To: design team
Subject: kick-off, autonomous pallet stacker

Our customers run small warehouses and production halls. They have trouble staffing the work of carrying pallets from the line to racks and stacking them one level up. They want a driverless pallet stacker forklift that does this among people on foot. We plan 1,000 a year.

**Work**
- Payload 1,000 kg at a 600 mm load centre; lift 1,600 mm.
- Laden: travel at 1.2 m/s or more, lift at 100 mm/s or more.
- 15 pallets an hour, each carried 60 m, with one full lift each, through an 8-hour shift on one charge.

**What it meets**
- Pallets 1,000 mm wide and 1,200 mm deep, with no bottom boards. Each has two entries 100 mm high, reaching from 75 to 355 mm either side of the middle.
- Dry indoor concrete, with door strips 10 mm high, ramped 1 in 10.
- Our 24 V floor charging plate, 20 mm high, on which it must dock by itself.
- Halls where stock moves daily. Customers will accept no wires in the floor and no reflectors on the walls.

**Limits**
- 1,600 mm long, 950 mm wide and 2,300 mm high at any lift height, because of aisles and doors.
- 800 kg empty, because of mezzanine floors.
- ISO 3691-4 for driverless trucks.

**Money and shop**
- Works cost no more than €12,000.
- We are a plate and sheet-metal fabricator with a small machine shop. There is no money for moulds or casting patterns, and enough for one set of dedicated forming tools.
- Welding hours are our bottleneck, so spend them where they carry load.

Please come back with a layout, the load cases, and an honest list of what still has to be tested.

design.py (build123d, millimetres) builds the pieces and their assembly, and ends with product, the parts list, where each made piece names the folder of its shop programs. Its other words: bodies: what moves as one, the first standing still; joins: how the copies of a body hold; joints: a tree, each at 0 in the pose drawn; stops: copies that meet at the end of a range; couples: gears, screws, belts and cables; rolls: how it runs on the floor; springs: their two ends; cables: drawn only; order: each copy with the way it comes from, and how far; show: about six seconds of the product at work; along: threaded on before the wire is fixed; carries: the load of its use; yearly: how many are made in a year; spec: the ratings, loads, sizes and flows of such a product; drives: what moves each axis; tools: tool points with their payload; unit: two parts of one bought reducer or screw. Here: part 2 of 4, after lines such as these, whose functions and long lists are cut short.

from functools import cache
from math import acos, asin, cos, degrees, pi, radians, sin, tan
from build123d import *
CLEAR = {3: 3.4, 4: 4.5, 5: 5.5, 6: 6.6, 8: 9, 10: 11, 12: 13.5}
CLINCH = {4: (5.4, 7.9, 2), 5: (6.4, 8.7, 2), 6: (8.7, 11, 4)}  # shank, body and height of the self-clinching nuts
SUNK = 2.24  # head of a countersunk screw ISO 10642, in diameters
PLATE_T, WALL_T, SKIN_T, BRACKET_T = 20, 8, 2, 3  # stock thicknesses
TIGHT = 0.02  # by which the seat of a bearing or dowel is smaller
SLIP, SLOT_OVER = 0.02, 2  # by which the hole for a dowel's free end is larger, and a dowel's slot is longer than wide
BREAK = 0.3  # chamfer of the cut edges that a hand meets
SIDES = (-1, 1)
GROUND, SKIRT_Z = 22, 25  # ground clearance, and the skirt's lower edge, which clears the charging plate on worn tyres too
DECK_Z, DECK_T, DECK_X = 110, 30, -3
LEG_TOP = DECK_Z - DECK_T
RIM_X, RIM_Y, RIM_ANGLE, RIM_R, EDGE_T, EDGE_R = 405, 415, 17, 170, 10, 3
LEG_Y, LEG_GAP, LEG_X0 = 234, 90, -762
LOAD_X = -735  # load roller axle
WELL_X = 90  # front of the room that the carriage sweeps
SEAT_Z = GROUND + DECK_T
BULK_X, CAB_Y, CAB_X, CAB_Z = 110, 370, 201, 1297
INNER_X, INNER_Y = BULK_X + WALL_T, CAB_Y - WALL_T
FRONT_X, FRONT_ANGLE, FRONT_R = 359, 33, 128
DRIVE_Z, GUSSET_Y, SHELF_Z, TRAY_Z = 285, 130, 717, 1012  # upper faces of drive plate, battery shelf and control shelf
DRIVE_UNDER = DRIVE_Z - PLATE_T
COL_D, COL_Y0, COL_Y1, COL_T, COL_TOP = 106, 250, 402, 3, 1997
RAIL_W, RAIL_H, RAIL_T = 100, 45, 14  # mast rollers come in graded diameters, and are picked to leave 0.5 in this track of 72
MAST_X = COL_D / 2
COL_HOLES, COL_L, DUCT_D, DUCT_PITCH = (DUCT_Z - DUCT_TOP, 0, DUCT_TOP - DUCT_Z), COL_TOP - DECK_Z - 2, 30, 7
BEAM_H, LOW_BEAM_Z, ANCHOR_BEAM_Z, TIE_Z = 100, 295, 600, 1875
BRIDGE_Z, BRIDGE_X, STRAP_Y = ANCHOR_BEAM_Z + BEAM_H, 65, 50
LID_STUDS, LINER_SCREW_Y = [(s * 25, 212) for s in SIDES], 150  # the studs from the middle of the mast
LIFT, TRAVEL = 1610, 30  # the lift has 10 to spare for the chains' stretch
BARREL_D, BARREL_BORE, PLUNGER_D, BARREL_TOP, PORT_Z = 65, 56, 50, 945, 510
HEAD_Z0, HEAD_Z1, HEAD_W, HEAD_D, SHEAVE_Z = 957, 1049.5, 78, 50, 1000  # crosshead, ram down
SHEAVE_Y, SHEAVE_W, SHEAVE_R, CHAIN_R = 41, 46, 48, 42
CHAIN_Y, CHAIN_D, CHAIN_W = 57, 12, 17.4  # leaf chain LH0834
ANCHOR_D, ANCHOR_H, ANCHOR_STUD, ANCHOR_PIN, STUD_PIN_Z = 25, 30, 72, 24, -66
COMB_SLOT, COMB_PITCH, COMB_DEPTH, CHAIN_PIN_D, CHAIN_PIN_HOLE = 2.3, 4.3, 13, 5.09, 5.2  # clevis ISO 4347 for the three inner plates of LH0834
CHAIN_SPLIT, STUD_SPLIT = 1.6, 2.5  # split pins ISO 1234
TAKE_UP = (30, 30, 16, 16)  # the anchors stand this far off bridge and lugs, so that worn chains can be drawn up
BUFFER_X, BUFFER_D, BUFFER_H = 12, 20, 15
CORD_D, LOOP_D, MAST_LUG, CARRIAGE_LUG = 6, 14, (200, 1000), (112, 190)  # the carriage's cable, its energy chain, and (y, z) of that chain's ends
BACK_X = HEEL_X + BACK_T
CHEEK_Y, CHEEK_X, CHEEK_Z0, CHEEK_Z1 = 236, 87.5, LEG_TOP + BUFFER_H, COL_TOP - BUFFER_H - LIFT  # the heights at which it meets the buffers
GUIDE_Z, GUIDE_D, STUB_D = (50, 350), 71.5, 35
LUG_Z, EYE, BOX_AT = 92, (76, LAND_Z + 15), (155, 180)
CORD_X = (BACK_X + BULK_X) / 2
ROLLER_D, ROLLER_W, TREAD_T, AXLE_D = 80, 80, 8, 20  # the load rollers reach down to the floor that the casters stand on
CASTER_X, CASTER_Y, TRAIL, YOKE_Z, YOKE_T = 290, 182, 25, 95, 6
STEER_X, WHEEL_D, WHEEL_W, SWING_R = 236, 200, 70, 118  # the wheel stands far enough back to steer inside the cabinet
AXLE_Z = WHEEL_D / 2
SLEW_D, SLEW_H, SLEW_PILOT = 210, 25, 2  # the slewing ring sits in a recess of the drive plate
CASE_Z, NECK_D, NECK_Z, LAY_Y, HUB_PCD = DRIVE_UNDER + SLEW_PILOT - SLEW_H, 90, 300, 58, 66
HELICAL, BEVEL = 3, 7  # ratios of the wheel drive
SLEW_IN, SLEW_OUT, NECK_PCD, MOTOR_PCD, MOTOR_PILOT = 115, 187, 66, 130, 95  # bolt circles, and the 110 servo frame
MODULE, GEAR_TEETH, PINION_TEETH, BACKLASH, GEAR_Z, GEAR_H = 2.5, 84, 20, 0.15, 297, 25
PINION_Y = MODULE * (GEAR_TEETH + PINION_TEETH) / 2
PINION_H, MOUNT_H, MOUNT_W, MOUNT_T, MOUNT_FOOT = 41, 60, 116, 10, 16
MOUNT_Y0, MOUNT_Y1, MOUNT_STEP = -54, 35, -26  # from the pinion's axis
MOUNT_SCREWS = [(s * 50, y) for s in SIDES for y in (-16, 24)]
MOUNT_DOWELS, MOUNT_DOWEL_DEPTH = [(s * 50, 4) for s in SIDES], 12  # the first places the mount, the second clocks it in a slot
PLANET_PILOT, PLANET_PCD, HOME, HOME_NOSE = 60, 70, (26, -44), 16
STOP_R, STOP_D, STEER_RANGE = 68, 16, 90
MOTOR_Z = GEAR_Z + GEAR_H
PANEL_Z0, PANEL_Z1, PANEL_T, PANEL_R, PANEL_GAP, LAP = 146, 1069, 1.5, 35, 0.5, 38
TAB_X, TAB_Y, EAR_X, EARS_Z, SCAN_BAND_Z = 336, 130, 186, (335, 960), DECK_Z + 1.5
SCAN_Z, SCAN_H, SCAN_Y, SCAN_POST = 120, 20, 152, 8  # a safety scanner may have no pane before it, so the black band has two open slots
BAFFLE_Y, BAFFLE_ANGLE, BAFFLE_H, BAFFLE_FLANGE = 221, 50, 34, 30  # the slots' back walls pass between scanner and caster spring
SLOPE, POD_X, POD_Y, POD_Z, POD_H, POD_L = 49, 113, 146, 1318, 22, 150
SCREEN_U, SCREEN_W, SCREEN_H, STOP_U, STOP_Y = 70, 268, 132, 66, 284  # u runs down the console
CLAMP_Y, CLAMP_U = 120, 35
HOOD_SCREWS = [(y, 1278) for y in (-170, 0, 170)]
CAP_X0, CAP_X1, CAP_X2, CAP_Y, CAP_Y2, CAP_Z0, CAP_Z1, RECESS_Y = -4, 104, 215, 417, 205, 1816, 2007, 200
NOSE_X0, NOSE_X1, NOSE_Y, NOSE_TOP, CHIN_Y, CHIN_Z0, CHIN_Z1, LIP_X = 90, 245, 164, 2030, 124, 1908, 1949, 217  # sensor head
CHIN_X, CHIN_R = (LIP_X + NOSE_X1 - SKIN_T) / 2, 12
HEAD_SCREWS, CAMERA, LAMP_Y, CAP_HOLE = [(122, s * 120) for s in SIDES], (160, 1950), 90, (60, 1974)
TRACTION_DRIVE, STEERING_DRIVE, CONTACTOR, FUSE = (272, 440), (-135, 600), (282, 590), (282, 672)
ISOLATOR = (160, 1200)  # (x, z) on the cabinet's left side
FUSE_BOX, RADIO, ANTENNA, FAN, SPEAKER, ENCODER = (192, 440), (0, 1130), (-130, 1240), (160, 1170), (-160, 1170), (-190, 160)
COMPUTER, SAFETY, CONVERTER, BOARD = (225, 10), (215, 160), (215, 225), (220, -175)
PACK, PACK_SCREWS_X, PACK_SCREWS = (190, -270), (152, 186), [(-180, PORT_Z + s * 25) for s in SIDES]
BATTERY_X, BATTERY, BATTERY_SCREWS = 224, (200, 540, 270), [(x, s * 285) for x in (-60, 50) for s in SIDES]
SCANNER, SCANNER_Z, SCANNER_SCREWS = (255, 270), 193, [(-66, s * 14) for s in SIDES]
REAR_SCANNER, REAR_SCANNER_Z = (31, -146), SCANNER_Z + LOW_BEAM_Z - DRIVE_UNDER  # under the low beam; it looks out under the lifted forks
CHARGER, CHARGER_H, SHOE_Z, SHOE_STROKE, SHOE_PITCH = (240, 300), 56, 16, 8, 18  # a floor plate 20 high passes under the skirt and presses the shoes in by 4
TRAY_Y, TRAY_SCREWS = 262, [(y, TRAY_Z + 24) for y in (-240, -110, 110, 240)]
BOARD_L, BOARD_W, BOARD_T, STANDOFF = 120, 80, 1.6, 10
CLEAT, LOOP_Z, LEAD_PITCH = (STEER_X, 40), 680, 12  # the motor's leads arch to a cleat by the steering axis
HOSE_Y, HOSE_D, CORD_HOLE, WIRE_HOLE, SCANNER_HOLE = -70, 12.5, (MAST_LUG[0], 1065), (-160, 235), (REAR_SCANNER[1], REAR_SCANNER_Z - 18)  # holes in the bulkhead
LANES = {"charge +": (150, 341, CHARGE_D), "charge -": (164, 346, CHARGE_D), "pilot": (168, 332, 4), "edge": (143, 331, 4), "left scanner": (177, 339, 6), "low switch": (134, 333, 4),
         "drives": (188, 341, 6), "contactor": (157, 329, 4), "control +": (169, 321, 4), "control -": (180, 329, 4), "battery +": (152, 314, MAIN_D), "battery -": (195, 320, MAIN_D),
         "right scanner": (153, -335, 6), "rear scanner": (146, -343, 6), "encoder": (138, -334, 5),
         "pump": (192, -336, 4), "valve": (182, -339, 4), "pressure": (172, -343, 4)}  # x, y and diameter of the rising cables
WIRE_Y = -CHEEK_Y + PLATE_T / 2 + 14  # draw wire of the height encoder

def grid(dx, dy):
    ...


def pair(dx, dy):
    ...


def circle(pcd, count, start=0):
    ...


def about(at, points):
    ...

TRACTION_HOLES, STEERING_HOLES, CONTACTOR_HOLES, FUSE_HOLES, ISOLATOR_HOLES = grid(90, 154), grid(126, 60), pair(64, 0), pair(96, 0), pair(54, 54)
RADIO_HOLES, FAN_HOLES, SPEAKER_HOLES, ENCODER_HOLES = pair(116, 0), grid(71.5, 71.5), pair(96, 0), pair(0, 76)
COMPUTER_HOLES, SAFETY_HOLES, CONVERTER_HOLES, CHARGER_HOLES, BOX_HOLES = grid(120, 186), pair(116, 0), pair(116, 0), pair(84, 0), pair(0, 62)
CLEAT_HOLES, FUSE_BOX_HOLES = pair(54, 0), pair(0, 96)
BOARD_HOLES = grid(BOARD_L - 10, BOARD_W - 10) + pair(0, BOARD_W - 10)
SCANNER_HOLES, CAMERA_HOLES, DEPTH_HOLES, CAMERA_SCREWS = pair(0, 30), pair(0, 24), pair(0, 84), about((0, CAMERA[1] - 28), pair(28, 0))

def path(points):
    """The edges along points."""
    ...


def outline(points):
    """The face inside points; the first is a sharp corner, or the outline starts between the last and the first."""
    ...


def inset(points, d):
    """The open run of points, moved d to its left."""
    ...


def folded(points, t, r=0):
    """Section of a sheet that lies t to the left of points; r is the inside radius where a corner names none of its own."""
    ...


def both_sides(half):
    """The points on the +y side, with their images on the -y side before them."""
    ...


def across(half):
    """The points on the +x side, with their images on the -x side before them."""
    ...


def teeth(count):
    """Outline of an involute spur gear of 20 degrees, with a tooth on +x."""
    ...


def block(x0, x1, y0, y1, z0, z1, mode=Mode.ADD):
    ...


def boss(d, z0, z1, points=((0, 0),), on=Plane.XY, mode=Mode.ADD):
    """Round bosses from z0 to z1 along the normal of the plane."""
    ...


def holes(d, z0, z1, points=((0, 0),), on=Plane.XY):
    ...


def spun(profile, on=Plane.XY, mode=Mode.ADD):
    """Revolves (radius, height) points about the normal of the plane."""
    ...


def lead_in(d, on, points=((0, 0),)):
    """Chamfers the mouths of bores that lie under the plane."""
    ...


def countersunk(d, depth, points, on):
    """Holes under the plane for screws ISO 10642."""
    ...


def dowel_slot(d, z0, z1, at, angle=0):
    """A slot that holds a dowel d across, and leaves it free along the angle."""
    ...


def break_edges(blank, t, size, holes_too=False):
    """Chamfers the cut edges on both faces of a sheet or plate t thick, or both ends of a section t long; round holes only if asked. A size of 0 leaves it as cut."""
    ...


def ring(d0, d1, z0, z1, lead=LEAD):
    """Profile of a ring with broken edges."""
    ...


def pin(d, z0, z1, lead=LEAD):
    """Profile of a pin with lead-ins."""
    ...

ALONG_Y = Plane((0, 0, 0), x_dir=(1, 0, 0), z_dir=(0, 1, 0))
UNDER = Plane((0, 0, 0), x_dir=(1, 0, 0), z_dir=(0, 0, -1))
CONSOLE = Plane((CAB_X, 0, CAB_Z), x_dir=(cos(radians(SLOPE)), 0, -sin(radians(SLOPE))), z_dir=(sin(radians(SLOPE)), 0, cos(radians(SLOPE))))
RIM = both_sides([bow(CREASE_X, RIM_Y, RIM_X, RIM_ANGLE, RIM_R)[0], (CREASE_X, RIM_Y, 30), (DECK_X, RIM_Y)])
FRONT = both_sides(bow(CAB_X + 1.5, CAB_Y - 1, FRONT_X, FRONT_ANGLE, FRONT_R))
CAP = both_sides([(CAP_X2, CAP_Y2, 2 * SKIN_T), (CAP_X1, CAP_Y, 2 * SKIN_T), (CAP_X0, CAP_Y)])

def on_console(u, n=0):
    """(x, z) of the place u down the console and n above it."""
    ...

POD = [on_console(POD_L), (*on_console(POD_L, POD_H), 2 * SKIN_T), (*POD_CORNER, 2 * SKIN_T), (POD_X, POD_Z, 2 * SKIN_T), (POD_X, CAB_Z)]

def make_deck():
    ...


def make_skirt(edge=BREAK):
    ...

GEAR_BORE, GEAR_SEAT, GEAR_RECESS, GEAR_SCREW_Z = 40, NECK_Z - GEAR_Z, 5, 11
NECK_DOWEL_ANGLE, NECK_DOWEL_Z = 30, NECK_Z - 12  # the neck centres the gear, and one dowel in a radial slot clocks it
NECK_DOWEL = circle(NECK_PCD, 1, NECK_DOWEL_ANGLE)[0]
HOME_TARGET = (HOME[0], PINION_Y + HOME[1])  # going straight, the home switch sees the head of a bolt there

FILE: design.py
def make_steering_gear():
    with BuildPart() as gear:
        extrude(teeth(GEAR_TEETH), GEAR_H)
        holes(GEAR_BORE, 0, GEAR_H)
        holes(NECK_D, 0, GEAR_SEAT)
        holes(MOTOR_PILOT, GEAR_H - GEAR_RECESS, GEAR_H)
        lead_in(NECK_D, UNDER)
        lead_in(MOTOR_PILOT, Plane.XY.offset(GEAR_H))
        holes(CLEAR[8], 0, GEAR_H, circle(NECK_PCD, 6))
        holes(14, GEAR_SCREW_Z, GEAR_H, circle(NECK_PCD, 6))
        holes(8, 0, GEAR_H, circle(MOTOR_PCD, 4, 45) + [HOME_TARGET])
        holes(STOP_D - TIGHT, 0, GEAR_H, [(STOP_R, 0)])
        dowel_slot(8, 0, GEAR_H, NECK_DOWEL, NECK_DOWEL_ANGLE)
    return gear.part


PINION_HUB, PINION_BORE, PINION_SCREW_Z, KEY_W, KEY_TO = 38, 20, 33, 6, 12.8  # for a key DIN 6885 6 x 6


def make_steering_pinion():
    with BuildPart() as pinion:
        extrude(teeth(PINION_TEETH), GEAR_H)
        boss(PINION_HUB, GEAR_H, PINION_H)
        holes(PINION_BORE, 0, PINION_H)
        lead_in(PINION_BORE, Plane.XY.offset(PINION_H))
        block(0, KEY_TO, -KEY_W / 2, KEY_W / 2, 0, PINION_H, Mode.SUBTRACT)
        holes(6, -PINION_HUB, 0, [(0, PINION_SCREW_Z)], Plane.YZ)
    return pinion.part


def make_steering_mount():
    with BuildPart() as mount:  # about the pinion's axis
        x, z = MOUNT_W / 2, MOUNT_H - MOUNT_T
        block(-x, x, MOUNT_Y0, MOUNT_Y1, 0, MOUNT_H)
        block(MOUNT_FOOT - x, x - MOUNT_FOOT, MOUNT_Y0, MOUNT_Y1, 0, z, Mode.SUBTRACT)
        block(-x, x, MOUNT_Y0, MOUNT_STEP, 0, z, Mode.SUBTRACT)
        holes(PLANET_PILOT, z, MOUNT_H)
        lead_in(PLANET_PILOT, Plane.XY.offset(MOUNT_H))
        holes(CLEAR[6], 0, MOUNT_H, MOUNT_SCREWS + circle(PLANET_PCD, 4, 45))
        holes(6 + SLIP, 0, MOUNT_DOWEL_DEPTH, MOUNT_DOWELS[:1])
        dowel_slot(6, 0, MOUNT_DOWEL_DEPTH, MOUNT_DOWELS[1])
        holes(12, z, MOUNT_H, [HOME])
    return mount.part


# ---- Covers
def make_front_panel(edge=BREAK):
    with BuildPart() as panel:
        extrude(folded(inset(FRONT, -PANEL_GAP - PANEL_T), PANEL_T), PANEL_Z1 - PANEL_Z0)
        fillet([e for e in panel.edges() if abs(e.length - PANEL_T) < 1e-4 and abs(e.center().Y) > INNER_Y], PANEL_R)
        break_edges(panel, PANEL_T, edge)
    return panel.part


def make_scanner_band(edge=BREAK):
    with BuildPart() as band:  # black strip under the panel
        extrude(folded(inset(FRONT, 0.2 - PANEL_GAP), SKIN_T), PANEL_Z0 + LAP - SCAN_BAND_Z)
        corner, (x, y), a = *inset(FRONT, -SKIN_T)[2:], radians(FRONT_ANGLE)
        slots = both_sides([(corner[0], SCAN_Y), corner, (x + SCAN_POST * cos(a), y - SCAN_POST * sin(a))])
        for slot in (slots[:3], slots[3:]):
            extrude(Plane.XY.offset(SCAN_Z - SCAN_BAND_Z) * folded(slot, 3 * SKIN_T), SCAN_H, mode=Mode.SUBTRACT)
        break_edges(band, SKIN_T, edge)
    return band.part


def make_baffle():
    with BuildPart() as baffle:  # about half its height; it keeps fingers from the drive wheel, and light from the scanner's back
        x = FRONT_X + PANEL_GAP - 0.2 - SKIN_T
        run_in = (BAFFLE_Y - SCAN_Y) / tan(radians(BAFFLE_ANGLE))
        extrude(folded([(x, SCAN_Y - BAFFLE_FLANGE), (x, SCAN_Y), (x - run_in, BAFFLE_Y), (CAB_X, BAFFLE_Y)], SKIN_T, SKIN_T), BAFFLE_H / 2, both=True)
    return baffle.part


def make_panel_tab():
    with BuildPart() as tab:  # about its hole
        x = FRONT_X + PANEL_GAP - TAB_X
        extrude(Plane.XZ * folded([(x, -25), (x, BRACKET_T), (-11, BRACKET_T)], BRACKET_T, BRACKET_T), 15, both=True)
        holes(7.5, 0, BRACKET_T)
    return tab.part


def make_panel_ear():
    with BuildPart() as ear:  # about half its height; it reaches behind the cabinet's left side, so that the panel comes off alone
        (x, y), a = inset(FRONT, -PANEL_GAP)[-1], radians(FRONT_ANGLE)
        crease = x + (y - INNER_Y) / tan(a)
        extrude(folded([(crease + 25 * cos(a), INNER_Y - 25 * sin(a)), (crease, INNER_Y), (EAR_X - 12, INNER_Y)], BRACKET_T, BRACKET_T), 15, both=True)
        holes(CLINCH[6][0], 0, CAB_Y, [(EAR_X, 0)], ALONG_Y)
    return ear.part


@cache
def hood_room():
    """The room under the console, inside the hood's wall."""
    with BuildPart() as room:
        extrude(Plane.XY.offset(PANEL_Z1 - LAP) * outline(inset(FRONT, SKIN_T)), CAB_Z)
        split(bisect_by=CONSOLE.offset(-SKIN_T), keep=Keep.BOTTOM)
    return room.part


def make_hood_wall(edge=BREAK):
    with BuildPart() as wall:  # its corner weld to the console is dressed to a blend by hand, which no cut edge can show
        thicken([f for f in hood_room().faces() if abs(f.normal_at().Z) < 0.01 and f.normal_at().X > 0], SKIN_T)
        break_edges(wall, SKIN_T, edge)
    return wall.part


def make_console(edge=BREAK):
    with BuildPart() as console:
        x = BULK_X - SKIN_T
        extrude(Plane.XZ * folded([on_console(250), (CAB_X, CAB_Z), (x, CAB_Z), (x, HOOD_SCREWS[0][1] - 10)], SKIN_T, SKIN_T), CAB_Y, both=True)
        slope = max(hood_room().faces(), key=lambda f: f.normal_at().Z)
        sheet = CONSOLE.offset(-SKIN_T) * outline([(4, -CAB_Y), (250, -CAB_Y), (250, CAB_Y), (4, CAB_Y)])
        extrude((sheet - slope).faces(), SKIN_T, dir=CONSOLE.z_dir, mode=Mode.SUBTRACT)
        with BuildSketch(CONSOLE):
            with Locations((SCREEN_U, 0)):
                RectangleRounded(SCREEN_H - 5, SCREEN_W - 5, 2)
        extrude(amount=-SKIN_T, mode=Mode.SUBTRACT)
        holes(22.5, -SKIN_T, 0, [(STOP_U, s * STOP_Y) for s in SIDES], CONSOLE)  # IEC 60947-5-1, 22 mm
        holes(CLEAR[6], x, BULK_X, HOOD_SCREWS, Plane.YZ)
        break_edges(console, SKIN_T, edge)
    return console.part


def make_screen_pod(edge=BREAK):
    with BuildPart() as pod:
        extrude(Plane.XZ * folded(POD, SKIN_T), POD_Y, both=True)
        with BuildSketch(CONSOLE.offset(POD_H)):
            with Locations((SCREEN_U, 0)):
                RectangleRounded(SCREEN_H - 5, SCREEN_W - 5, 2)
        extrude(amount=-SKIN_T, mode=Mode.SUBTRACT)
        break_edges(pod, SKIN_T, edge)
    return pod.part


def make_pod_side():
    with BuildPart() as side:
        extrude(Plane.XZ * outline([*inset(POD, SKIN_T), (CAB_X, CAB_Z, 2 * SKIN_T)]), SKIN_T / 2, both=True)
    return side.part


def make_screen_clamp():
    with BuildPart() as clamp:
        with BuildSketch():
            with Locations((0, 8)):
                RectangleRounded(2 * CLAMP_U + 20, 34, 3)
        extrude(amount=BRACKET_T)
        holes(CLEAR[4], 0, BRACKET_T, pair(2 * CLAMP_U, 0))
    return clamp.part


def make_cap_wall(edge=BREAK):
    with BuildPart() as wall:
        extrude(Plane.XY.offset(CAP_Z0) * folded(CAP, SKIN_T), CAP_Z1 - CAP_Z0)
        block(CAP_X2 - SKIN_T, CAP_X2, -RECESS_Y, RECESS_Y, CAP_Z0, TIE_Z - SKIN_T, Mode.SUBTRACT)
        holes(DUCT_D, CAP_X2 - SKIN_T, CAP_X2, [CAP_HOLE], Plane.YZ)  # cables to the chin
        break_edges(wall, SKIN_T, edge)
    return wall.part


def make_cap_lid(edge=BREAK):
    with BuildPart() as lid:
        extrude(Plane.XZ * folded([(CAP_X2, CAP_Z1), (CAP_X0, CAP_Z1), (CAP_X0, CAP_Z0)], SKIN_T, SKIN_T), CAP_Y, both=True)
        extrude(Plane.XY.offset(CAP_Z0) * outline(inset(CAP, SKIN_T + 0.1)), CAP_Z1 - CAP_Z0, mode=Mode.INTERSECT)
        slot, recess = CHEEK_Z1 + LIFT + 6, TIE_Z - SKIN_T
        half = [(CHEEK_Y - 16, recess), (CHEEK_Y - 16, slot, 3), (COL_Y0, slot, 3), (COL_Y0, CAP_Z0)]
        extrude(Plane.YZ.offset(CAP_X0) * outline(across(half)), SKIN_T, mode=Mode.SUBTRACT)  # the carriage's cheeks rise into it
        fixings = {6: about((MAST_X, 0), both_sides(LID_STUDS)), CLEAR[5]: HEAD_SCREWS, 36: [(CAMERA[0], 0)]}
        for d, points in fixings.items():
            holes(d, CAP_Z1 - SKIN_T, CAP_Z1, points)
        break_edges(lid, SKIN_T, edge)
    return lid.part


def make_cap_liner(edge=BREAK):
    with BuildPart() as liner:
        x = CAP_X0 + SKIN_T + 0.5
        half = [(RECESS_Y, TIE_Z - SKIN_T), (RECESS_Y, CAP_Z0), (CAP_Y, CAP_Z0)]
        extrude(Plane.YZ.offset(x) * folded(across(half), SKIN_T, SKIN_T), CAP_X2 - SKIN_T - 2 - x)
        extrude(Plane.XY.offset(CAP_Z0) * outline(inset(CAP, SKIN_T + 0.5)), BEAM_H, mode=Mode.INTERSECT)
        block(x, BULK_X + 2, -CAP_Y, CAP_Y, CAP_Z0, CAP_Z0 + 2.5 * SKIN_T, Mode.SUBTRACT)  # clear of the columns, to half a thickness past the bend
        holes(CLEAR[6], TIE_Z - SKIN_T, TIE_Z, [(WELL_X + PLATE_T / 2, s * LINER_SCREW_Y) for s in SIDES])
        block(EYE[0] - 16, EYE[0] + 16, -CHEEK_Y, 20 - RECESS_Y, CAP_Z0, TIE_Z, Mode.SUBTRACT)  # the draw wire's eye rises through it
        break_edges(liner, SKIN_T, edge)
    return liner.part


HEAD = [(NOSE_X1, CHIN_Z0), (NOSE_X1, NOSE_TOP, 2 * SKIN_T), (NOSE_X0, NOSE_TOP, 2 * SKIN_T), (NOSE_X0, CAP_Z1)]


def make_head_cover(edge=BREAK):
    with BuildPart() as cover:
        extrude(Plane.XZ * folded(HEAD, SKIN_T), NOSE_Y, both=True)
        extrude(Plane.YZ * outline(across([(CHIN_Y, CHIN_Z0, CHIN_R), (NOSE_Y, CHIN_Z1), (NOSE_Y, NOSE_TOP)])), NOSE_X1, mode=Mode.INTERSECT)
        holes(30, NOSE_TOP - SKIN_T, NOSE_TOP, [(CAMERA[0], 0)])  # the ceiling camera looks out here
        break_edges(cover, SKIN_T, edge, holes_too=True)
    return cover.part


def make_head_base():
    with BuildPart() as base:  # inside the head, its seam dressed flush; screwed from within the cap
        block(NOSE_X0 + SKIN_T, HEAD_SCREWS[0][0] + 14, SKIN_T - NOSE_Y, NOSE_Y - SKIN_T, 0, SKIN_T)
        holes(CLINCH[5][0], 0, SKIN_T, HEAD_SCREWS)
    return base.part


def make_head_side():
    with BuildPart() as side:
        front, top, back = inset(HEAD, SKIN_T)[:3]
        extrude(Plane.XZ * outline([(front[0], CHIN_Z1), top, back, (back[0], CAP_Z1), (LIP_X, CAP_Z1, 1), (LIP_X, CHIN_Z1)]), SKIN_T / 2, both=True)
    return side.part


def make_head_chin(edge=BREAK):
    with BuildPart() as chin:  # about the middle of its width
        extrude(Plane.YZ * folded(across([(CHIN_Y, CHIN_Z0), (NOSE_Y - 1.5, CHIN_Z1 - 1.5)]), SKIN_T, CHIN_R - SKIN_T), CHIN_X - LIP_X, both=True)
        with BuildSketch(Plane.XY.offset(CHIN_Z0)):  # the depth camera looks down here
            SlotOverall(66, 14, rotation=90)
        extrude(amount=SKIN_T, mode=Mode.SUBTRACT)
        holes(CLEAR[3], CHIN_Z0, CHIN_Z0 + SKIN_T, DEPTH_HOLES)
        holes(12.5, CHIN_Z0, CHIN_Z0 + SKIN_T, [(0, LAMP_Y)])
        break_edges(chin, SKIN_T, edge)
    return chin.part


# ---- Brackets and board
SHELF_SCREWS = about(COMPUTER, COMPUTER_HOLES) + about(SAFETY, SAFETY_HOLES) + about(CONVERTER, CONVERTER_HOLES)


def make_control_shelf():
    with BuildPart() as shelf:
        x = FRONT_X - 9
        extrude(Plane.XZ * folded([(INNER_X, TRAY_Z + 36), (INNER_X, TRAY_Z - BRACKET_T), (x, TRAY_Z - BRACKET_T)], BRACKET_T, BRACKET_T), TRAY_Y, both=True)
        extrude(outline(both_sides([(x, TRAY_Y - 60, 10), (x - 35, TRAY_Y, 10), (INNER_X, TRAY_Y)])), CAB_Z, mode=Mode.INTERSECT)
        holes(CLEAR[6], INNER_X, INNER_X + BRACKET_T, TRAY_SCREWS, Plane.YZ)
        fixings = {CLINCH[4][0]: SHELF_SCREWS, 4.2: about(BOARD, BOARD_HOLES), 6: [(TAB_X, s * TAB_Y) for s in SIDES]}
        for d, points in fixings.items():
            holes(d, TRAY_Z - BRACKET_T, TRAY_Z, points)
    return shelf.part


PACK_FACE, PACK_T = PACK[1] + 55, 5


def make_pack_bracket():
    with BuildPart() as bracket:  # about half its height
        extrude(folded([(INNER_X, PACK_SCREWS[0][0] + 16), (INNER_X, PACK_FACE), (PACK_SCREWS_X[1] + 18, PACK_FACE)], PACK_T, PACK_T), 40, both=True)
        side = both_sides([(PACK_SCREWS_X[1] + 18, 26, 5), (PACK_SCREWS_X[0] - 2, 26), (INNER_X + 16, 40), (INNER_X, 40)])
        extrude(Plane.XZ * outline(side[::-1]), CAB_Y, both=True, mode=Mode.INTERSECT)
        holes(CLEAR[6], INNER_X, INNER_X + PACK_T, about((0, -PORT_Z), PACK_SCREWS), Plane.YZ)
        holes(CLEAR[10], PACK_FACE, PACK_FACE + PACK_T, [(x, 0) for x in PACK_SCREWS_X], ALONG_Y)
    return bracket.part


def make_scanner_bracket():
    with BuildPart() as bracket:  # about the scanner's axis
        top = DRIVE_UNDER - SCANNER_Z - BRACKET_T
        extrude(Plane.XZ * folded([(-78, top), (-45, top), (-45, 0), (14, 0)], BRACKET_T, BRACKET_T), 25, both=True)
        holes(CLEAR[5], 0, BRACKET_T, SCANNER_HOLES)
        holes(CLEAR[5], top, top + BRACKET_T, SCANNER_SCREWS)
    return bracket.part


def make_camera_bracket():
    with BuildPart() as bracket:  # about the middle of the camera's base
        x = BULK_X - CAMERA[0]
        extrude(Plane.XZ * folded([(14, 0), (x, 0), (x, -38)], BRACKET_T, BRACKET_T), 24, both=True)
        holes(CLEAR[4], -BRACKET_T, 0, CAMERA_HOLES)
        holes(CLEAR[5], x, x + BRACKET_T, about((0, -CAMERA[1]), CAMERA_SCREWS), Plane.YZ)
    return bracket.part


def make_io_board():
    with BuildPart() as board:
        Box(BOARD_L, BOARD_W, BOARD_T, align=(Align.CENTER, Align.CENTER, Align.MIN))
        holes(3.2, 0, BOARD_T, BOARD_HOLES)
    return board.part


# ---- Standard parts
def hexagon(across_flats, z0, z1, mode=Mode.ADD):
    r = across_flats / 2 / cos(radians(30))
    extrude(Plane.XY.offset(z0) * outline(circle(2 * r, 6)), z1 - z0, mode=mode)


@cache
def make_cap_screw(d, length):
    head, key = {3: (5.5, 2.5), 4: (7, 3), 5: (8.5, 4), 6: (10, 5), 8: (13, 6), 10: (16, 8), 12: (18, 10)}[d]
    with BuildPart() as screw:
        spun([*pin(d, -length, 0, d / 10)[:3], (d / 2, 0), (head / 2, 0), *pin(head, 0, d, d / 10)[3:]])
        hexagon(key, d / 2, d, Mode.SUBTRACT)
    return screw.part


@cache
def make_button_screw(d, length):
    head, key = {3: (5.7, 2), 4: (7.6, 2.5), 5: (9.5, 3), 6: (10.5, 4), 8: (14, 5), 10: (17.5, 6)}[d]
    high = 0.55 * d
    with BuildPart() as screw:
        spun([*pin(d, -length, 0, d / 10)[:3], (d / 2, 0), (head / 2, 0), (head / 2, high / 6), (0.4 * head, 0.7 * high), (0.27 * head, high), (0, high)])
        hexagon(key, high / 3, high, Mode.SUBTRACT)
    return screw.part


@cache
def make_countersunk_screw(d, length):
    with BuildPart() as screw:
        spun([*pin(d, -length, 0, d / 10)[:3], (d / 2, (1 - SUNK) * d / 2), (SUNK * d / 2, 0), (0, 0)])
        hexagon({4: 2.5, 6: 4}[d], -0.4 * d, 0, Mode.SUBTRACT)
    return screw.part


@cache
def make_hex_bolt(d, length):
    with BuildPart() as bolt:
        spun([*pin(d, -length, 0, 0.6)[:3], (d / 2, 0), (0, 0)])
        hexagon(*{8: (13, 0, 5.3), 10: (16, 0, 6.4)}[d])
    return bolt.part


@cache
def make_set_screw(d, length):
    with BuildPart() as screw:
        spun([*pin(d, -length, 0, 0.6)[:3], (d / 2, 0), (0, 0)])
        hexagon(d / 2, -d / 2, 0, Mode.SUBTRACT)
    return screw.part


@cache
def make_nut(d, across_flats, high):
    with BuildPart() as nut:
        hexagon(across_flats, 0, high)
        holes(d, 0, high)
    return nut.part


@cache
def make_ring(bore, outside, high):
    """A washer, shim, bush, standoff or thrust bearing."""
    with BuildPart() as part:
        boss(outside, 0, high)
        holes(bore, 0, high)
    return part.part


@cache
def make_dowel(d, length):
    with BuildPart() as dowel:
        spun(pin(d, 0, length, d / 10))
    return dowel.part


@cache
def make_inner_ring(bore, land, outside, width):
    return make_ring(bore, land, width)


@cache
def make_outer_ring(bore, land, outside, width):
    with BuildPart() as part:
        spun([(land / 2 + 0.05, 0), *ring(bore, outside, 0, width, 0.3)[1:5], (land / 2 + 0.05, width)])
    return part.part


@cache
def make_clinch_nut(d):
    shank, body, high = CLINCH[d]
    with BuildPart() as nut:
        boss(body, 0, high)
        boss(shank, -0.9, 0)
        holes(d, -1, high)
    return nut.part


def make_clinch_stud(length):
    with BuildPart() as stud:
        spun([(0, 0), (3, 0), *pin(6, 0, length, 0.6)[3:]])
    return stud.part


CHAIN_SPLIT_Z = ANCHOR_D + 2  # from the chain pin's head


def make_chain_pin():
    with BuildPart() as part:  # its head stands under z = 0
        spun([(0, -2), (4, -2), (4, 0), (CHAIN_PIN_D / 2, 0), *pin(CHAIN_PIN_D, 0, CHAIN_SPLIT_Z + 4, 1)[3:]])
        holes(CHAIN_SPLIT, -CHAIN_PIN_D, CHAIN_PIN_D, [(0, CHAIN_SPLIT_Z)], Plane.YZ)
    return part.part

@cache
def make_split_pin(d, grip):
    """For a hole d, along x through a shaft of that grip; its legs are spread."""
    with BuildPart() as part:
        t, x = d / 3, grip / 2 + 0.2
        leg = [(-x - d / 2, 0), (x + t, 0), (x + t + d, 1.5 * d)]
        with BuildSketch():
            add(folded(leg, t))
            mirror(about=Plane.XZ)
            with Locations((-x - d, 0)):
                Circle(d)
                Circle(d - 1.5 * t, mode=Mode.SUBTRACT)
        extrude(amount=t, both=True)
    return part.part


def make_lock_nut():
    with BuildPart() as nut:
        hexagon(10, 0, 5.2)
        spun([(0, 5.2), (4.7, 5.2), (4, 7), (0, 7)])
        holes(6, 0, 7)
    return nut.part


def make_gland():
    with BuildPart() as gland:
        hexagon(15, 0, 3.5)
        spun([(0, -8), (6, -8), (6, 5.5), (8.4, 5.5), (8.4, 16), (8, 17), (6, 22), (0, 22)])
        holes(CORD_D, -8, 22)
    return gland.part


def make_lead_clip():
    with BuildPart() as clip:  # on the wall at y = 0; its lip is bent over the lead
        block(-6, 6, 0, 1, -10, -2)
        block(-6, 6, 0, 5.5, -3, -2)
        block(-6, 6, 4.5, 5.5, -3, 3)
    return clip.part


def make_buffer():
    with BuildPart() as buffer:
        spun([(0, -6), (3, -6), (3, 0), (BUFFER_D / 2, 0), (BUFFER_D / 2, BUFFER_H, 2), (0, BUFFER_H)])
    return buffer.part


def make_eye_bolt():
    with BuildPart() as bolt:
        boss(6, -12, 0)
        boss(14, 0, 4)
        boss(20, -2.5, 2.5, [(0, 13)], Plane.YZ)
        holes(10, -3, 3, [(0, 14)], Plane.YZ)
    return bolt.part


def make_grommet(d, t, bores, length=0):
    """For a hole d, or a slot d wide, in a wall t; bores lists x, y and diameter of the cables that it grips."""
    with BuildPart() as grommet:
        for more, z0, z1 in ((2, -1.5, 0), (0, 0, t), (6, t, t + 1.5)):  # barb, neck and lip
            with BuildSketch(Plane.XY.offset(z0)):
                SlotOverall(length + more, d + more) if length else Circle((d + more) / 2)
            extrude(amount=z1 - z0)
        for x, y, bore in bores:
            holes(bore, -1.5, t + 1.5, [(x, y)])
    return grommet.part


def lanes(at, names):
    """The bores for those rising cables, from the middle of their grommet."""
    return [(LANES[name][0] - at[0], LANES[name][1] - at[1], LANES[name][2]) for name in names]


# ---- Bought units of the lift
BASE_Z, GLAND_Z, ELBOW_L = SEAT_Z + 18, BARREL_TOP - 50, 28  # floor of the barrel, its inner end stop, length of its port's elbow


def make_barrel():
    with BuildPart() as barrel:
        spun([*pin(20, SEAT_Z - 15, SEAT_Z, 1)[:3], (10, SEAT_Z), (BARREL_D / 2, SEAT_Z), *pin(BARREL_D, 0, BARREL_TOP, 2)[3:]])
        boss(26, 0, 13 - HOSE_Y, [(0, PORT_Z)], Plane.XZ)  # G3/8 port with the burst valve
        boss(18, 0, ELBOW_L, [(HOSE_Y, PORT_Z)], Plane.YZ)  # and its elbow
        block(-BARREL_D / 2 - 3, 0, -10, 10, BRIDGE_Z - 10, BRIDGE_Z - 1.5)  # lug under the strap
        holes(BARREL_BORE, BASE_Z, GLAND_Z)
        holes(PLUNGER_D + 0.1, GLAND_Z, BARREL_TOP)
        holes(9, 0, 4.5 - HOSE_Y, [(0, PORT_Z)], Plane.XZ)
        holes(7, 0, ELBOW_L, [(HOSE_Y, PORT_Z)], Plane.YZ)
    return barrel.part


def make_plunger():
    with BuildPart() as plunger:
        boss(BARREL_BORE - 0.2, BASE_Z, GLAND_Z - LIFT / 2)
        holes(5, BASE_Z, GLAND_Z - LIFT / 2, circle(BARREL_BORE, 6))  # flutes that let the oil past the guide collar
        boss(PLUNGER_D, BASE_Z, HEAD_Z0)
        spun(pin(29.96, HEAD_Z0 - 1, HEAD_Z0 + 20, 1))
    return plunger.part


STUB_L, GUIDE_CAP_T, GUIDE_SCREWS, SIDE_D, SIDE_W = 30.2, 3, pair(30, 0), 22, 12
SIDE_Z = COL_Y0 + RAIL_H - RAIL_T - CHEEK_Y - PLATE_T / 2 - SIDE_D / 2 - 0.2  # axis of the side-thrust roller, which its eccentric pin sets to the rail's web


def make_guide_stub():
    with BuildPart() as stub:  # from the cheek's outer face; it is welded in before the rollers go on
        spun([*pin(STUB_D - 0.04, 5 - PLATE_T, 0)[:3], (STUB_D / 2 - 0.02, 0), (23, 0), (23, 6.8), (20, 6.8), *pin(40, 0, STUB_L)[3:]])
        block(-10, 10, -12, 12, SIDE_Z - SIDE_D / 2 - 1, STUB_L, Mode.SUBTRACT)
        holes(4, STUB_L - 10, STUB_L, GUIDE_SCREWS)
    return stub.part


def make_guide_cap():
    with BuildPart() as cap:  # keeps the main roller on, and carries the side-thrust roller
        top = STUB_L + GUIDE_CAP_T
        spun(pin(44, STUB_L, top))
        block(-9.95, 9.95, -11.95, 11.95, SIDE_Z - 7, STUB_L)
        block(-SIDE_W / 2 - 0.1, SIDE_W / 2 + 0.1, -12, 12, 0, top, Mode.SUBTRACT)
        boss(6, -SIDE_W / 2 - 1, SIDE_W / 2 + 1, [(0, SIDE_Z)], Plane.YZ)
        countersunk(4, GUIDE_CAP_T, GUIDE_SCREWS, Plane.XY.offset(top))
    return cap.part


def make_guide_roller():
    with BuildPart() as roller:
        spun([(20.03, 7), *ring(40, GUIDE_D, 7, 30, 1)[1:5], (20.03, 30)])
    return roller.part


def make_side_roller():
    with BuildPart() as roller:
        spun(ring(6.06, SIDE_D, -SIDE_W / 2, SIDE_W / 2))
    return roller.part


PACK_TIES, PUMP_DRIVE_HOLES = pair(94, 94), [(0, 60), (0, 165)]
PUMP_POLES, PUMP_OUTPUT, PUMP_TERMINAL_Y = {"red": 130, "black": 100}, (80, 60), 69  # heights of plus and minus; tips of the drive's output studs and of the motor's terminals


def make_pack_manifold():
    with BuildPart() as manifold:  # about the port's height; pump inside the tank
        Box(110, 110, 54)
        boss(22, 55, 67, [(32, 0)], ALONG_Y)  # G3/8 pressure port
        holes(7, 40, 67, [(32, 0)], ALONG_Y)
        boss(20, 55, 68, [(25, 0)], Plane.YZ)  # relief valve
        boss(34, 55, 98, [(-8, 0)], Plane.YZ)  # coil of the proportional lowering valve
        holes(10, 35, 55, [(x - PACK[0], 0) for x in PACK_SCREWS_X], ALONG_Y)
        holes(CLEAR[6], -27, 27, PACK_TIES)
    return manifold.part


def make_pack_tank():
    with BuildPart() as tank:  # holds 3.6 l; the plunger takes 1.6
        plan = lambda wall: outline([(x, y, 15 - wall) for x, y in ((wall - 55, wall - 58), (68 - wall, wall - 58), (68 - wall, 130 - wall), (wall - 55, 130 - wall))])
        extrude(Plane.XY.offset(-218) * plan(0), 175)
        block(-55, 55, -55, 55, -43, -27)
        extrude(Plane.XY.offset(-215) * plan(3), 169, mode=Mode.SUBTRACT)
        holes(100, -46, -27)
        holes(6, -41, -27, PACK_TIES)
        boss(26, -43, -20, [(50, 108)])  # filler and breather
    return tank.part


def make_pack_motor():
    with BuildPart() as motor:
        spun([(0, 27), (57, 27), (57, 185, 12), (0, 185)])
        block(-55, 55, -55, 55, 27, 36)
        holes(CLEAR[6], 27, 36, PACK_TIES)
        block(48, 60, -20, 20, 50, 175)  # foot for its drive
        holes(5, 50, 60, PUMP_DRIVE_HOLES, Plane.YZ)
        boss(12, 0, PUMP_TERMINAL_Y, [(0, -z) for z in PUMP_POLES.values()], ALONG_Y)
    return motor.part


def make_pump_drive():
    with BuildPart() as drive:
        block(60, 65, -28, 48, 50, 175)
        block(65, 96, -28, 48, 70, 155)
        holes(CLEAR[5], 60, 65, PUMP_DRIVE_HOLES, Plane.YZ)
        boss(12, 96, 108, [(17, z) for z in PUMP_POLES.values()], Plane.YZ)  # B+ and B-
        boss(12, 0, PUMP_OUTPUT[1], [(PUMP_OUTPUT[0], -z) for z in PUMP_POLES.values()], ALONG_Y)  # M+ and M-
    return drive.part


def make_pressure_switch():
    with BuildPart() as switch:  # on the cylinder's side of the valves: the pressure drops when the forks land and the chains go slack
        boss(22, 55, 82, [(LANES["pressure"][0] - PACK[0], 0)], Plane.XZ)
    return switch.part


# ---- Bought units of the drive, about the steering axis
GEAR_ROOM, INPUT_BEARING = (210, 226), (232, 246)  # heights of the helical stage and its bearing
WHEEL_AXIS = Plane((0, 0, AXLE_Z), x_dir=(1, 0, 0), z_dir=(0, 1, 0))


def make_gear_case():
    with BuildPart() as case:
        spun([(0, 26), (34, 26), (34, 38), (64, 38), (64, 92, 8), (0, 92)], WHEEL_AXIS)
        block(-36, 36, 38, 92, AXLE_Z, WHEEL_D + 8)
        spun([(0, WHEEL_D + 5), (110, WHEEL_D + 5, 5), (110, CASE_Z, 3), (NECK_D / 2 - 0.02, CASE_Z), *pin(NECK_D - 0.04, 0, NECK_Z)[3:]])
        holes(40.06, 26, 88, on=WHEEL_AXIS)
        holes(116, 46, 83, on=WHEEL_AXIS)
        holes(18.06, AXLE_Z + 40, GEAR_ROOM[1] + 0.5, [(0, LAY_Y)])
        holes(92, *GEAR_ROOM, [(0, LAY_Y)])
        holes(30.06, GEAR_ROOM[0], NECK_Z)
        holes(42.06, *INPUT_BEARING)
        holes(8, CASE_Z - 13, CASE_Z, circle(SLEW_IN, 8, 22.5))
        holes(8, NECK_Z - 20, NECK_Z, circle(NECK_PCD, 6))
        holes(8 - TIGHT, NECK_DOWEL_Z, NECK_Z, [NECK_DOWEL])
    return case.part


def make_input_shaft():
    with BuildPart() as shaft:
        boss(2 * LAY_Y / (HELICAL + 1) - 0.2, GEAR_ROOM[0] + 0.1, GEAR_ROOM[1])
        boss(30, GEAR_ROOM[1], NECK_Z - 2)
        boss(42, INPUT_BEARING[0] + 0.05, INPUT_BEARING[1] - 0.05)
        holes(19, MOTOR_Z - 58, NECK_Z)
        block(0, 12.3, -3, 3, MOTOR_Z - 58, NECK_Z, Mode.SUBTRACT)
    return shaft.part


def make_layshaft():
    with BuildPart() as shaft:
        boss(2 * LAY_Y * HELICAL / (HELICAL + 1) - 0.2, GEAR_ROOM[0] + 0.1, GEAR_ROOM[1] - 0.1)
        spun([(0, AXLE_Z + 38), (6, AXLE_Z + 38), (9, AXLE_Z + 56), (9, GEAR_ROOM[0] + 1), (0, GEAR_ROOM[0] + 1)])
    return shaft.part


def make_wheel_shaft():
    with BuildPart() as shaft:  # about its own axis: spigot, wheel flange, journal and crown wheel
        spun([(0, -2), (20, -2), (20, 10), (45, 10), (45, 25.9), (20, 25.9), (20, 70), (38, 70), (38, LAY_Y + 6.3), (56, LAY_Y + 9.3), (56, 82.9), (20, 82.9), (20, 87), (0, 87)])
        holes(10, 10, 26, circle(HUB_PCD, 5, 90))
    return shaft.part


def make_wheel_rim():
    with BuildPart() as rim:
        w = WHEEL_W / 2
        spun([(20.02, 0), (62, 0, 6), (74, -w), (85, -w), (85, w), (76, w), (70, 10, 6), (20.02, 10)])
        holes(CLEAR[10], 0, 10, circle(HUB_PCD, 5, 90))
    return rim.part


def make_wheel_tyre():
    with BuildPart() as tyre:
        w = WHEEL_W / 2
        spun([(85, -w), (WHEEL_D / 2, -w, 4), (WHEEL_D / 2, w, 4), (85, w)])
    return tyre.part


def make_slew_inner():
    with BuildPart() as part:
        spun([(NECK_D / 2, 0), (73, 0), (73, 8), (77, 12), (73, 16), (73, 22), (NECK_D / 2, 22)])
        holes(CLEAR[8], 0, 22, circle(SLEW_IN, 8, 22.5))
        holes(14, 13, 22, circle(SLEW_IN, 8, 22.5))
    return part.part


def make_slew_outer():
    with BuildPart() as part:
        spun([(73.05, 3), *ring(0, SLEW_D - 0.06, 3, SLEW_H)[1:5], (73.05, SLEW_H), (73.05, 16.02), (77.07, 12), (73.05, 7.98)])
        holes(8, 3, SLEW_H, circle(SLEW_OUT, 8, 22.5))
    return part.part


MOTOR_L, BRAKE_L, ENCODER_L = 185, 42, 32


def make_traction_stator():
    with BuildPart() as motor:
        with BuildSketch():
            RectangleRounded(110, 110, 9)
        extrude(amount=12)
        boss(MOTOR_PILOT - 0.04, -4, 0)
        boss(108, 12, MOTOR_L)
        block(-22, 22, -70, -48, MOTOR_L - 55, MOTOR_L - 10)  # terminal box
        holes(CLEAR[8], 0, 12, circle(MOTOR_PCD, 4, 45))
        holes(61, 25, MOTOR_L - 25)
        holes(20.06, -4, MOTOR_L)
    return motor.part


def make_traction_rotor():
    with BuildPart() as rotor:
        spun([*pin(19, -55, 0)[:3], (9.5, -4), (10, -4), (10, 25.1), (30, 25.1), (30, MOTOR_L - 25.1), (10, MOTOR_L - 25.1), (10, MOTOR_L), (6, MOTOR_L), (6, MOTOR_L + BRAKE_L + 15), (0, MOTOR_L + BRAKE_L + 15)])
        block(6, 12, -3, 3, -52, -26)  # key
    return rotor.part


def make_brake():
    with BuildPart() as brake:
        spun([(6.5, 0), (51, 0), (51, 8), (46, 8), (46, 13), (51, 13), (51, BRAKE_L, 3), (6.5, BRAKE_L)])
    return brake.part


def make_motor_encoder():
    with BuildPart() as encoder:
        spun([(6.5, 0), (29, 0), (29, ENCODER_L, 4), (0, ENCODER_L), (0, 17), (6.5, 17)])
    return encoder.part


PLANET_L, SERVO_L = 95, 135


def make_steering_motor():
    with BuildPart() as motor:
        boss(PLANET_PILOT - 0.04, -3, 0)
        boss(80, 0, PLANET_L)
        with BuildSketch(Plane.XY.offset(PLANET_L)):
            RectangleRounded(60, 60, 8)
        extrude(amount=SERVO_L - 25)
        boss(56, PLANET_L, PLANET_L + SERVO_L)  # absolute encoder
        holes(6, 0, 12, circle(PLANET_PCD, 4, 45))
        holes(25.06, -3, 30)
    return motor.part


def make_steering_shaft():
    with BuildPart() as shaft:
        collar = GEAR_Z + PINION_H - DRIVE_Z - MOUNT_H
        spun([*pin(19.98, collar - 38, 0)[:3], (9.99, collar), (12.5, collar), (12.5, 29.9), (0, 29.9)])
        block(6, 12.5, -KEY_W / 2 + 0.015, KEY_W / 2 - 0.015, collar - 34, collar - 4)  # key
    return shaft.part


# ---- Bought electrics; each stands on z = 0
def flanged(base, body, fixings, screw, t=3):
    """A case on a fixing flange: base is (length, width), body (length, width, height)."""
    Box(*base, t, align=(Align.CENTER, Align.CENTER, Align.MIN))
    extrude(outline([(x, y, 4) for x, y in (grid(*body[:2])[k] for k in (0, 2, 3, 1))]), body[2])
    holes(CLEAR[screw], 0, t, fixings)


TRACTION_STUDS = {"B+": (-5, 52), "B-": (35, 52), "U": (-40, 20), "V": (-40, -5), "W": (-40, -30)}


def make_traction_drive():
    with BuildPart() as drive:
        flanged((110, 170), (110, 136, 45), TRACTION_HOLES, 5, 5)
        boss(12, 45, 55, list(TRACTION_STUDS.values()))
        block(0, 44, -58, -40, 45, 55)  # signal plug
    return drive.part


def make_steering_drive():
    with BuildPart() as drive:
        flanged((140, 78), (110, 78, 32), STEERING_HOLES, 5, 5)
        block(55, 65, -22, 22, 8, 30)  # plugs
    return drive.part


def make_contactor():
    with BuildPart() as contactor:
        flanged((78, 40), (48, 48, 60), CONTACTOR_HOLES, 5, 5)
        boss(12, 60, 70, pair(26, 0))
    return contactor.part


def make_fuse():
    with BuildPart() as fuse:
        flanged((110, 30), (82, 30, 26), FUSE_HOLES, 5, 5)
        boss(12, 26, 40, pair(60, 0))
        block(-24, 24, -8, 8, 26, 33)
    return fuse.part


def make_fuse_box():
    with BuildPart() as box:
        flanged((30, 110), (36, 80, 34), FUSE_BOX_HOLES, 5, 5)
        for x in (-12, 4):
            block(x, x + 8, -15, 15, 34, 42)  # blade fuses
    return box.part


def make_isolator():
    with BuildPart() as switch:
        flanged((68, 68), (44, 44, 42), ISOLATOR_HOLES, 5, 5)
        boss(44, -WALL_T - 2, 0)
        block(-5, 5, -20, 20, -WALL_T - 16, -WALL_T - 2)  # knob, outside the cabinet
        boss(12, 42, 56, pair(28, 0))
    return switch.part


def make_radio():
    with BuildPart() as radio:
        flanged((130, 70), (100, 76, 28), RADIO_HOLES, 5, 5)
        boss(8, 38, 48, [(-30, -14)], ALONG_Y)  # antenna socket
        boss(12, 28, 34, [(-30, -20)])  # M12 socket
    return radio.part


def make_fan():
    with BuildPart() as fan:
        with BuildSketch():
            RectangleRounded(80, 80, 4)
            Circle(38, mode=Mode.SUBTRACT)
            Circle(17)
            with PolarLocations(26, 7):
                Rectangle(26, 9)
        extrude(amount=25)
        holes(CLEAR[4], 0, 25, FAN_HOLES)
    return fan.part


def make_speaker():
    with BuildPart() as speaker:
        Box(110, 80, 5, align=(Align.CENTER, Align.CENTER, Align.MIN))
        spun([(0, 5), (38, 5), (22, 24), (22, 40), (0, 40)])
        spun([(0, 0), (35, 0), (12, 14), (0, 14)], mode=Mode.SUBTRACT)
        holes(CLEAR[5], 0, 5, SPEAKER_HOLES)
    return speaker.part


def make_height_encoder():
    with BuildPart() as encoder:
        flanged((56, 90), (60, 60, 42), ENCODER_HOLES, 5, 5)
        boss(10, 30, 48, [(ENCODER[0] - WIRE_Y, EYE[0] - BULK_X)], ALONG_Y)  # the wire's outlet
        boss(12, 30, 36, [(-20, -15)], ALONG_Y)  # M12 socket
    return encoder.part


def make_junction_box():
    with BuildPart() as box:
        flanged((36, 76), (44, 46, 24), BOX_HOLES, 5, 4)
    return box.part


def make_computer():
    with BuildPart() as computer:
        flanged((150, 200), (150, 170, 42), COMPUTER_HOLES, 4)
        with Locations((0, 0, 48)):
            with GridLocations(12, 0, 12, 1):
                Box(4, 160, 12)  # cooling fins
        with Locations((0, 0, 20)):
            with GridLocations(20, 170, 7, 2):
                Box(14, 8, 12)  # sockets
    return computer.part


def make_safety_controller():
    with BuildPart() as controller:
        flanged((128, 45), (102, 52, 84), SAFETY_HOLES, 4)
        for x in (-42, -6, 30):
            block(x, x + 12, -22, 22, 84, 94)  # plugs
    return controller.part


def make_converter():
    with BuildPart() as converter:
        flanged((128, 45), (102, 52, 32), CONVERTER_HOLES, 4)
        for x in (-45, 33):
            block(x, x + 12, -20, 20, 32, 42)  # plugs
    return converter.part


PLUG_X, HANDLE_X, HANDLE_L = -10, 15, 120
POLES = {"can": 205, "battery +": 193, "charge +": 175, "charge -": 158, "battery -": 139, "pilot": 122}  # heights of the plug's leads


def make_battery():
    with BuildPart() as battery:
        length, width, high = BATTERY
        Box(length, width, high, align=(Align.CENTER, Align.CENTER, Align.MIN))
        fillet(battery.edges().filter_by(Axis.Z), 8)
        block(-72, 62, -width / 2 - 28, width / 2 + 28, 0, 4)
        holes(CLEAR[8], 0, 4, BATTERY_SCREWS)
        block(PLUG_X, 36, width / 2, width / 2 + 34, 110, 210)  # plug for 350 A, 450 A peak, with the charging, pilot and CAN poles
        for s in SIDES:  # a handle on each end, beside the control shelf, where it is reached while the battery still stands
            handle = across([(HANDLE_L / 2, 34, 12), (HANDLE_L / 2, 0)])
            extrude(Plane.XY.offset(high - 34) * Pos(HANDLE_X, s * width / 2) * Rot(0, 0, 90 - 90 * s) * folded(handle[::-1], 8), 14)
    return battery.part


def make_cable_cleat():
    with BuildPart() as cleat:  # hangs from z = 0
        z = LOOP_Z - SHELF_Z + WALL_T
        block(-35, 35, -7, 7, z - 20, 0)
        holes(8.2, -7, 7, [(k * LEAD_PITCH, z) for k in (-1, 0, 1)], Plane.XZ)
        holes(6.2, -7, 7, [(0, z - LEAD_PITCH)], Plane.XZ)
        holes(CLEAR[6], z - 20, 0, CLEAT_HOLES)
        holes(11, z - 20, -13, CLEAT_HOLES)
    return cleat.part


SHOE_L, SHOE_W, SHOE_H = 60, 12, 24


def make_charging_block():
    with BuildPart() as part:  # hangs from z = 0; its springs press each shoe down with 40 N
        block(-55, 55, -28, 28, -CHARGER_H, 0)
        x, top = SHOE_L / 2 + 0.1, SHOE_Z + SHOE_H - LEG_TOP
        for y in (k * SHOE_PITCH for k in (-1, 0, 1)):
            block(-x, x, y - SHOE_W / 2 - 0.1, y + SHOE_W / 2 + 0.1, -CHARGER_H, top, Mode.SUBTRACT)
            block(-x - 3, x + 3, y - SHOE_W / 2 - 0.1, y + SHOE_W / 2 + 0.1, top - 4, top + SHOE_STROKE, Mode.SUBTRACT)
        holes(CLEAR[6], -CHARGER_H, 0, CHARGER_HOLES)
        holes(12, -CHARGER_H, -14, CHARGER_HOLES)
    return part.part


def make_charging_contact():
    with BuildPart() as shoe:  # ramped at both ends; the middle one of the three is the pilot
        x = SHOE_L / 2
        extrude(Plane.XZ * outline(across([(x - 16, 0), (x, SHOE_STROKE), (x, SHOE_H - 4), (x + 3, SHOE_H - 4), (x + 3, SHOE_H)])), SHOE_W / 2, both=True)
    return shoe.part


def make_scanner():
    with BuildPart() as scanner:  # hangs from z = 0, head down
        spun([(0, 0), (32, 0), (32, -46, 3), (27, -46), (24, -80, 4), (0, -80)])
        boss(12, -38, -28, [(0, -18)], Plane.YZ)  # M12 socket
        holes(5, -10, 0, SCANNER_HOLES)
    return scanner.part


def make_safety_edge():
    with BuildPart() as edge:
        extrude(folded(RIM, EDGE_T), DECK_T)
        face = Wire(path(RIM))
        fillet([e for e in edge.edges() if e.bounding_box().size.Z < 1 and face.distance_to((e @ 0.5).project_to_plane(Plane.XY)) < 0.1], EDGE_R)
    return edge.part


def make_sensor(nose):
    with BuildPart() as sensor:  # M12 x 1, screwed in and locked by its nut; it looks along -z from z = 0
        boss(12, 0, 40)
        hexagon(17, nose, nose + 5)
        boss(9, 40, 46)
    return sensor.part


def make_ceiling_camera():
    with BuildPart() as camera:
        block(-20, 20, -20, 20, 0, 44)
        boss(28, 44, NOSE_TOP - CAMERA[1] - 1)
        boss(12, 20, 26, [(0, 20)], Plane.XZ)  # M12 socket
        holes(4, 0, 8, CAMERA_HOLES)
    return camera.part


def make_depth_camera():
    with BuildPart() as camera:
        block(-11, 11, -48, 48, 0, 26)
        boss(10, -1, 0, [(0, y) for y in (-24, 0, 24)])
        holes(3, 0, 6, DEPTH_HOLES)
    return camera.part


def make_lamp():
    with BuildPart() as lamp:
        spun([(0, -24), (6, -24), (6, 0), (9, 0), (9, 2, 1), (0, 2)])
    return lamp.part


def make_antenna():
    with BuildPart() as antenna:
        spun([(0, -14), (6, -14), (6, 0), (24, 0), (24, 7, 4), (0, 7)])
    return antenna.part


SCREEN_DEPTH = POD_H + SKIN_T


def make_screen_case():
    with BuildPart() as case:  # from the pod's face
        x, y = SCREEN_H / 2, SCREEN_W / 2
        block(-x - 3.5, x + 3.5, -y - 3.5, y + 3.5, 0, 2.2)
        block(-x - 2.2, x + 2.2, -y - 2.2, y + 2.2, 0.5, 1.5, Mode.SUBTRACT)
        block(-x, x, -y, y, 0.5, 2.2, Mode.SUBTRACT)
        extrude(outline([(x, y, 2) for x, y in (grid(SCREEN_H - 6, SCREEN_W - 6)[k] for k in (0, 2, 3, 1))]), -SCREEN_DEPTH)
        holes(4, -SCREEN_DEPTH, 8 - SCREEN_DEPTH, grid(2 * CLAMP_U, 2 * CLAMP_Y))
    return case.part


def make_screen_glass():
    with BuildPart() as glass:
        block(-SCREEN_H / 2 - 1, SCREEN_H / 2 + 1, -SCREEN_W / 2 - 1, SCREEN_W / 2 + 1, 0.5, 1.5)
    return glass.part


STOP_STROKE = 4


def make_stop_collar():
    with BuildPart() as collar:
        spun([(11.1, 0), (35, 0), (35, 2), (33, 3), (11.1, 3)])
    return collar.part


def make_stop_body():
    with BuildPart() as body:
        spun([(0, -42), (9.5, -42), (9.5, -16), (11, -16), (11, 3), (18, 3), (18, 10), (7, 10), (7, -10), (0, -10)])
    return body.part


def make_stop_button():
    with BuildPart() as button:
        spun([(0, STOP_STROKE - 10), (6.95, STOP_STROKE - 10), (6.95, 10 + STOP_STROKE), (26, 10 + STOP_STROKE, 2), (26, 22, 4), (12, 24, 30), (0, 24)])
    return button.part


# ---- Places
def facing(at, normal):
    """The place at a point whose z points along the normal."""
    return Plane(at, x_dir=(0, 1, 0) if normal[0] else (1, 0, 0), z_dir=normal).location


def spots(on, points, z=0):
    return [on * Pos(x, y, z) for x, y in points]


UP, DOWN, FORE, AFT, LEFT, RIGHT = (0, 0, 1), (0, 0, -1), (1, 0, 0), (-1, 0, 0), (0, 1, 0), (0, -1, 0)
FLIP = Rot(180, 0, 0)
FLOOR, WALL, TRAY, SLOPED = Location(), Plane.YZ.offset(INNER_X).location, Pos(0, 0, TRAY_Z), CONSOLE.location
RAISED, RAM, STEER = Pos(0, 0, TRAVEL), Pos(MAST_X, 0, TRAVEL / 2), Pos(STEER_X, 0, 0)
FORKS = [RAISED * Pos(0, s * LEG_Y, 0) for s in SIDES]
CASTERS = [Pos(CASTER_X, s * CASTER_Y, 0) for s in SIDES]
AXLES = [facing((x, s * y, ROLLER_D / 2), LEFT) for x, y in ((LOAD_X, LEG_Y), (CASTER_X + TRAIL, CASTER_Y)) for s in SIDES]  # legs, then casters
SHEAVES = [RAM * facing((0, s * SHEAVE_Y, SHEAVE_Z), (0, s, 0)) for s in SIDES]
GUIDES = [RAISED * facing((MAST_X, s * (CHEEK_Y + PLATE_T / 2), z), (0, s, 0)) for s in SIDES for z in GUIDE_Z]
LUGS = [Pos(MAST_X + CHAIN_R, s * CHAIN_Y, BRIDGE_Z) for s in SIDES] + [RAISED * Pos(MAST_X - CHAIN_R, s * CHAIN_Y, LUG_Z) for s in SIDES]  # mast, then carriage
ANCHORS = [p * Pos(0, 0, PLATE_T + up) for p, up in zip(LUGS, TAKE_UP)]
TOPS = [Pos(MAST_X, 0, COL_TOP) * Rot(0, 0, 90 - 90 * s) for s in SIDES]
WHEEL, MOTOR, MOUNT = STEER * WHEEL_AXIS.location, STEER * Pos(0, 0, MOTOR_Z), Pos(STEER_X, PINION_Y, DRIVE_Z)
PINION = Pos(STEER_X, PINION_Y, 0) * Rot(0, 0, 90 + 180 / PINION_TEETH)
SCANNERS = [Pos(SCANNER[0], s * SCANNER[1], SCANNER_Z) for s in SIDES] + [Pos(*REAR_SCANNER, REAR_SCANNER_Z) * Rot(0, 0, 180)]
SIDE_ROLLERS = [p * Pos(0, 0, SIDE_Z) * Rot(0, 90, 0) for p in GUIDES]
CHAIN_PINS = [p * facing((0, s * ANCHOR_D / 2, ANCHOR_PIN), (0, -s, 0)) for p, s in zip(ANCHORS, SIDES * 2)]
CORD_LUGS = [Pos(CORD_X, *MAST_LUG), RAISED * Pos(CORD_X, *CARRIAGE_LUG) * Rot(0, 0, 180)]
SHOES = [Pos(CHARGER[0], CHARGER[1] + k * SHOE_PITCH, SHOE_Z) for k in (-1, 0, 1)]
ISOLATOR_AT = facing((ISOLATOR[0], INNER_Y, ISOLATOR[1]), RIGHT)
STOPS = [SLOPED * Pos(STOP_U, s * STOP_Y, 0) for s in SIDES]
SCREEN, CHIN, PUMP = SLOPED * Pos(SCREEN_U, 0, POD_H), Pos(CHIN_X, 0, CHIN_Z0), Pos(*PACK, PORT_Z)
ENCODER_AT = Plane((BULK_X, *ENCODER), x_dir=RIGHT, z_dir=AFT).location
BOX = RAISED * facing((BACK_X, *BOX_AT), FORE)
CAMERA_AT, CHARGER_AT = Pos(CAMERA[0], 0, CAMERA[1]), Pos(*CHARGER, LEG_TOP)
WALL_UNITS = [(TRACTION_DRIVE, TRACTION_HOLES), (STEERING_DRIVE, STEERING_HOLES), (CONTACTOR, CONTACTOR_HOLES), (FUSE, FUSE_HOLES), (FUSE_BOX, FUSE_BOX_HOLES),
              (RADIO, RADIO_HOLES), (SPEAKER, SPEAKER_HOLES)]
WALL_SCREWS = [p for at, points in WALL_UNITS for p in about(at, points)]
DUCT_BORES, FROM_BELOW = [(k * DUCT_PITCH, 0, 5) for k in (-1, 0, 1)], ["charge +", "charge -", "pilot", "edge"]
RIGHT_LANES, LEFT_LANES = ([name for name, lane in LANES.items() if s * lane[1] > 0] for s in SIDES)

if __name__ == "__main__":
    assembly = Compound(children=[
        Pos(0, 0, LEG_TOP) * make_deck(),  # Deck-1
        Pos(0, 0, SKIRT_Z) * make_skirt(),  # Skirt-1
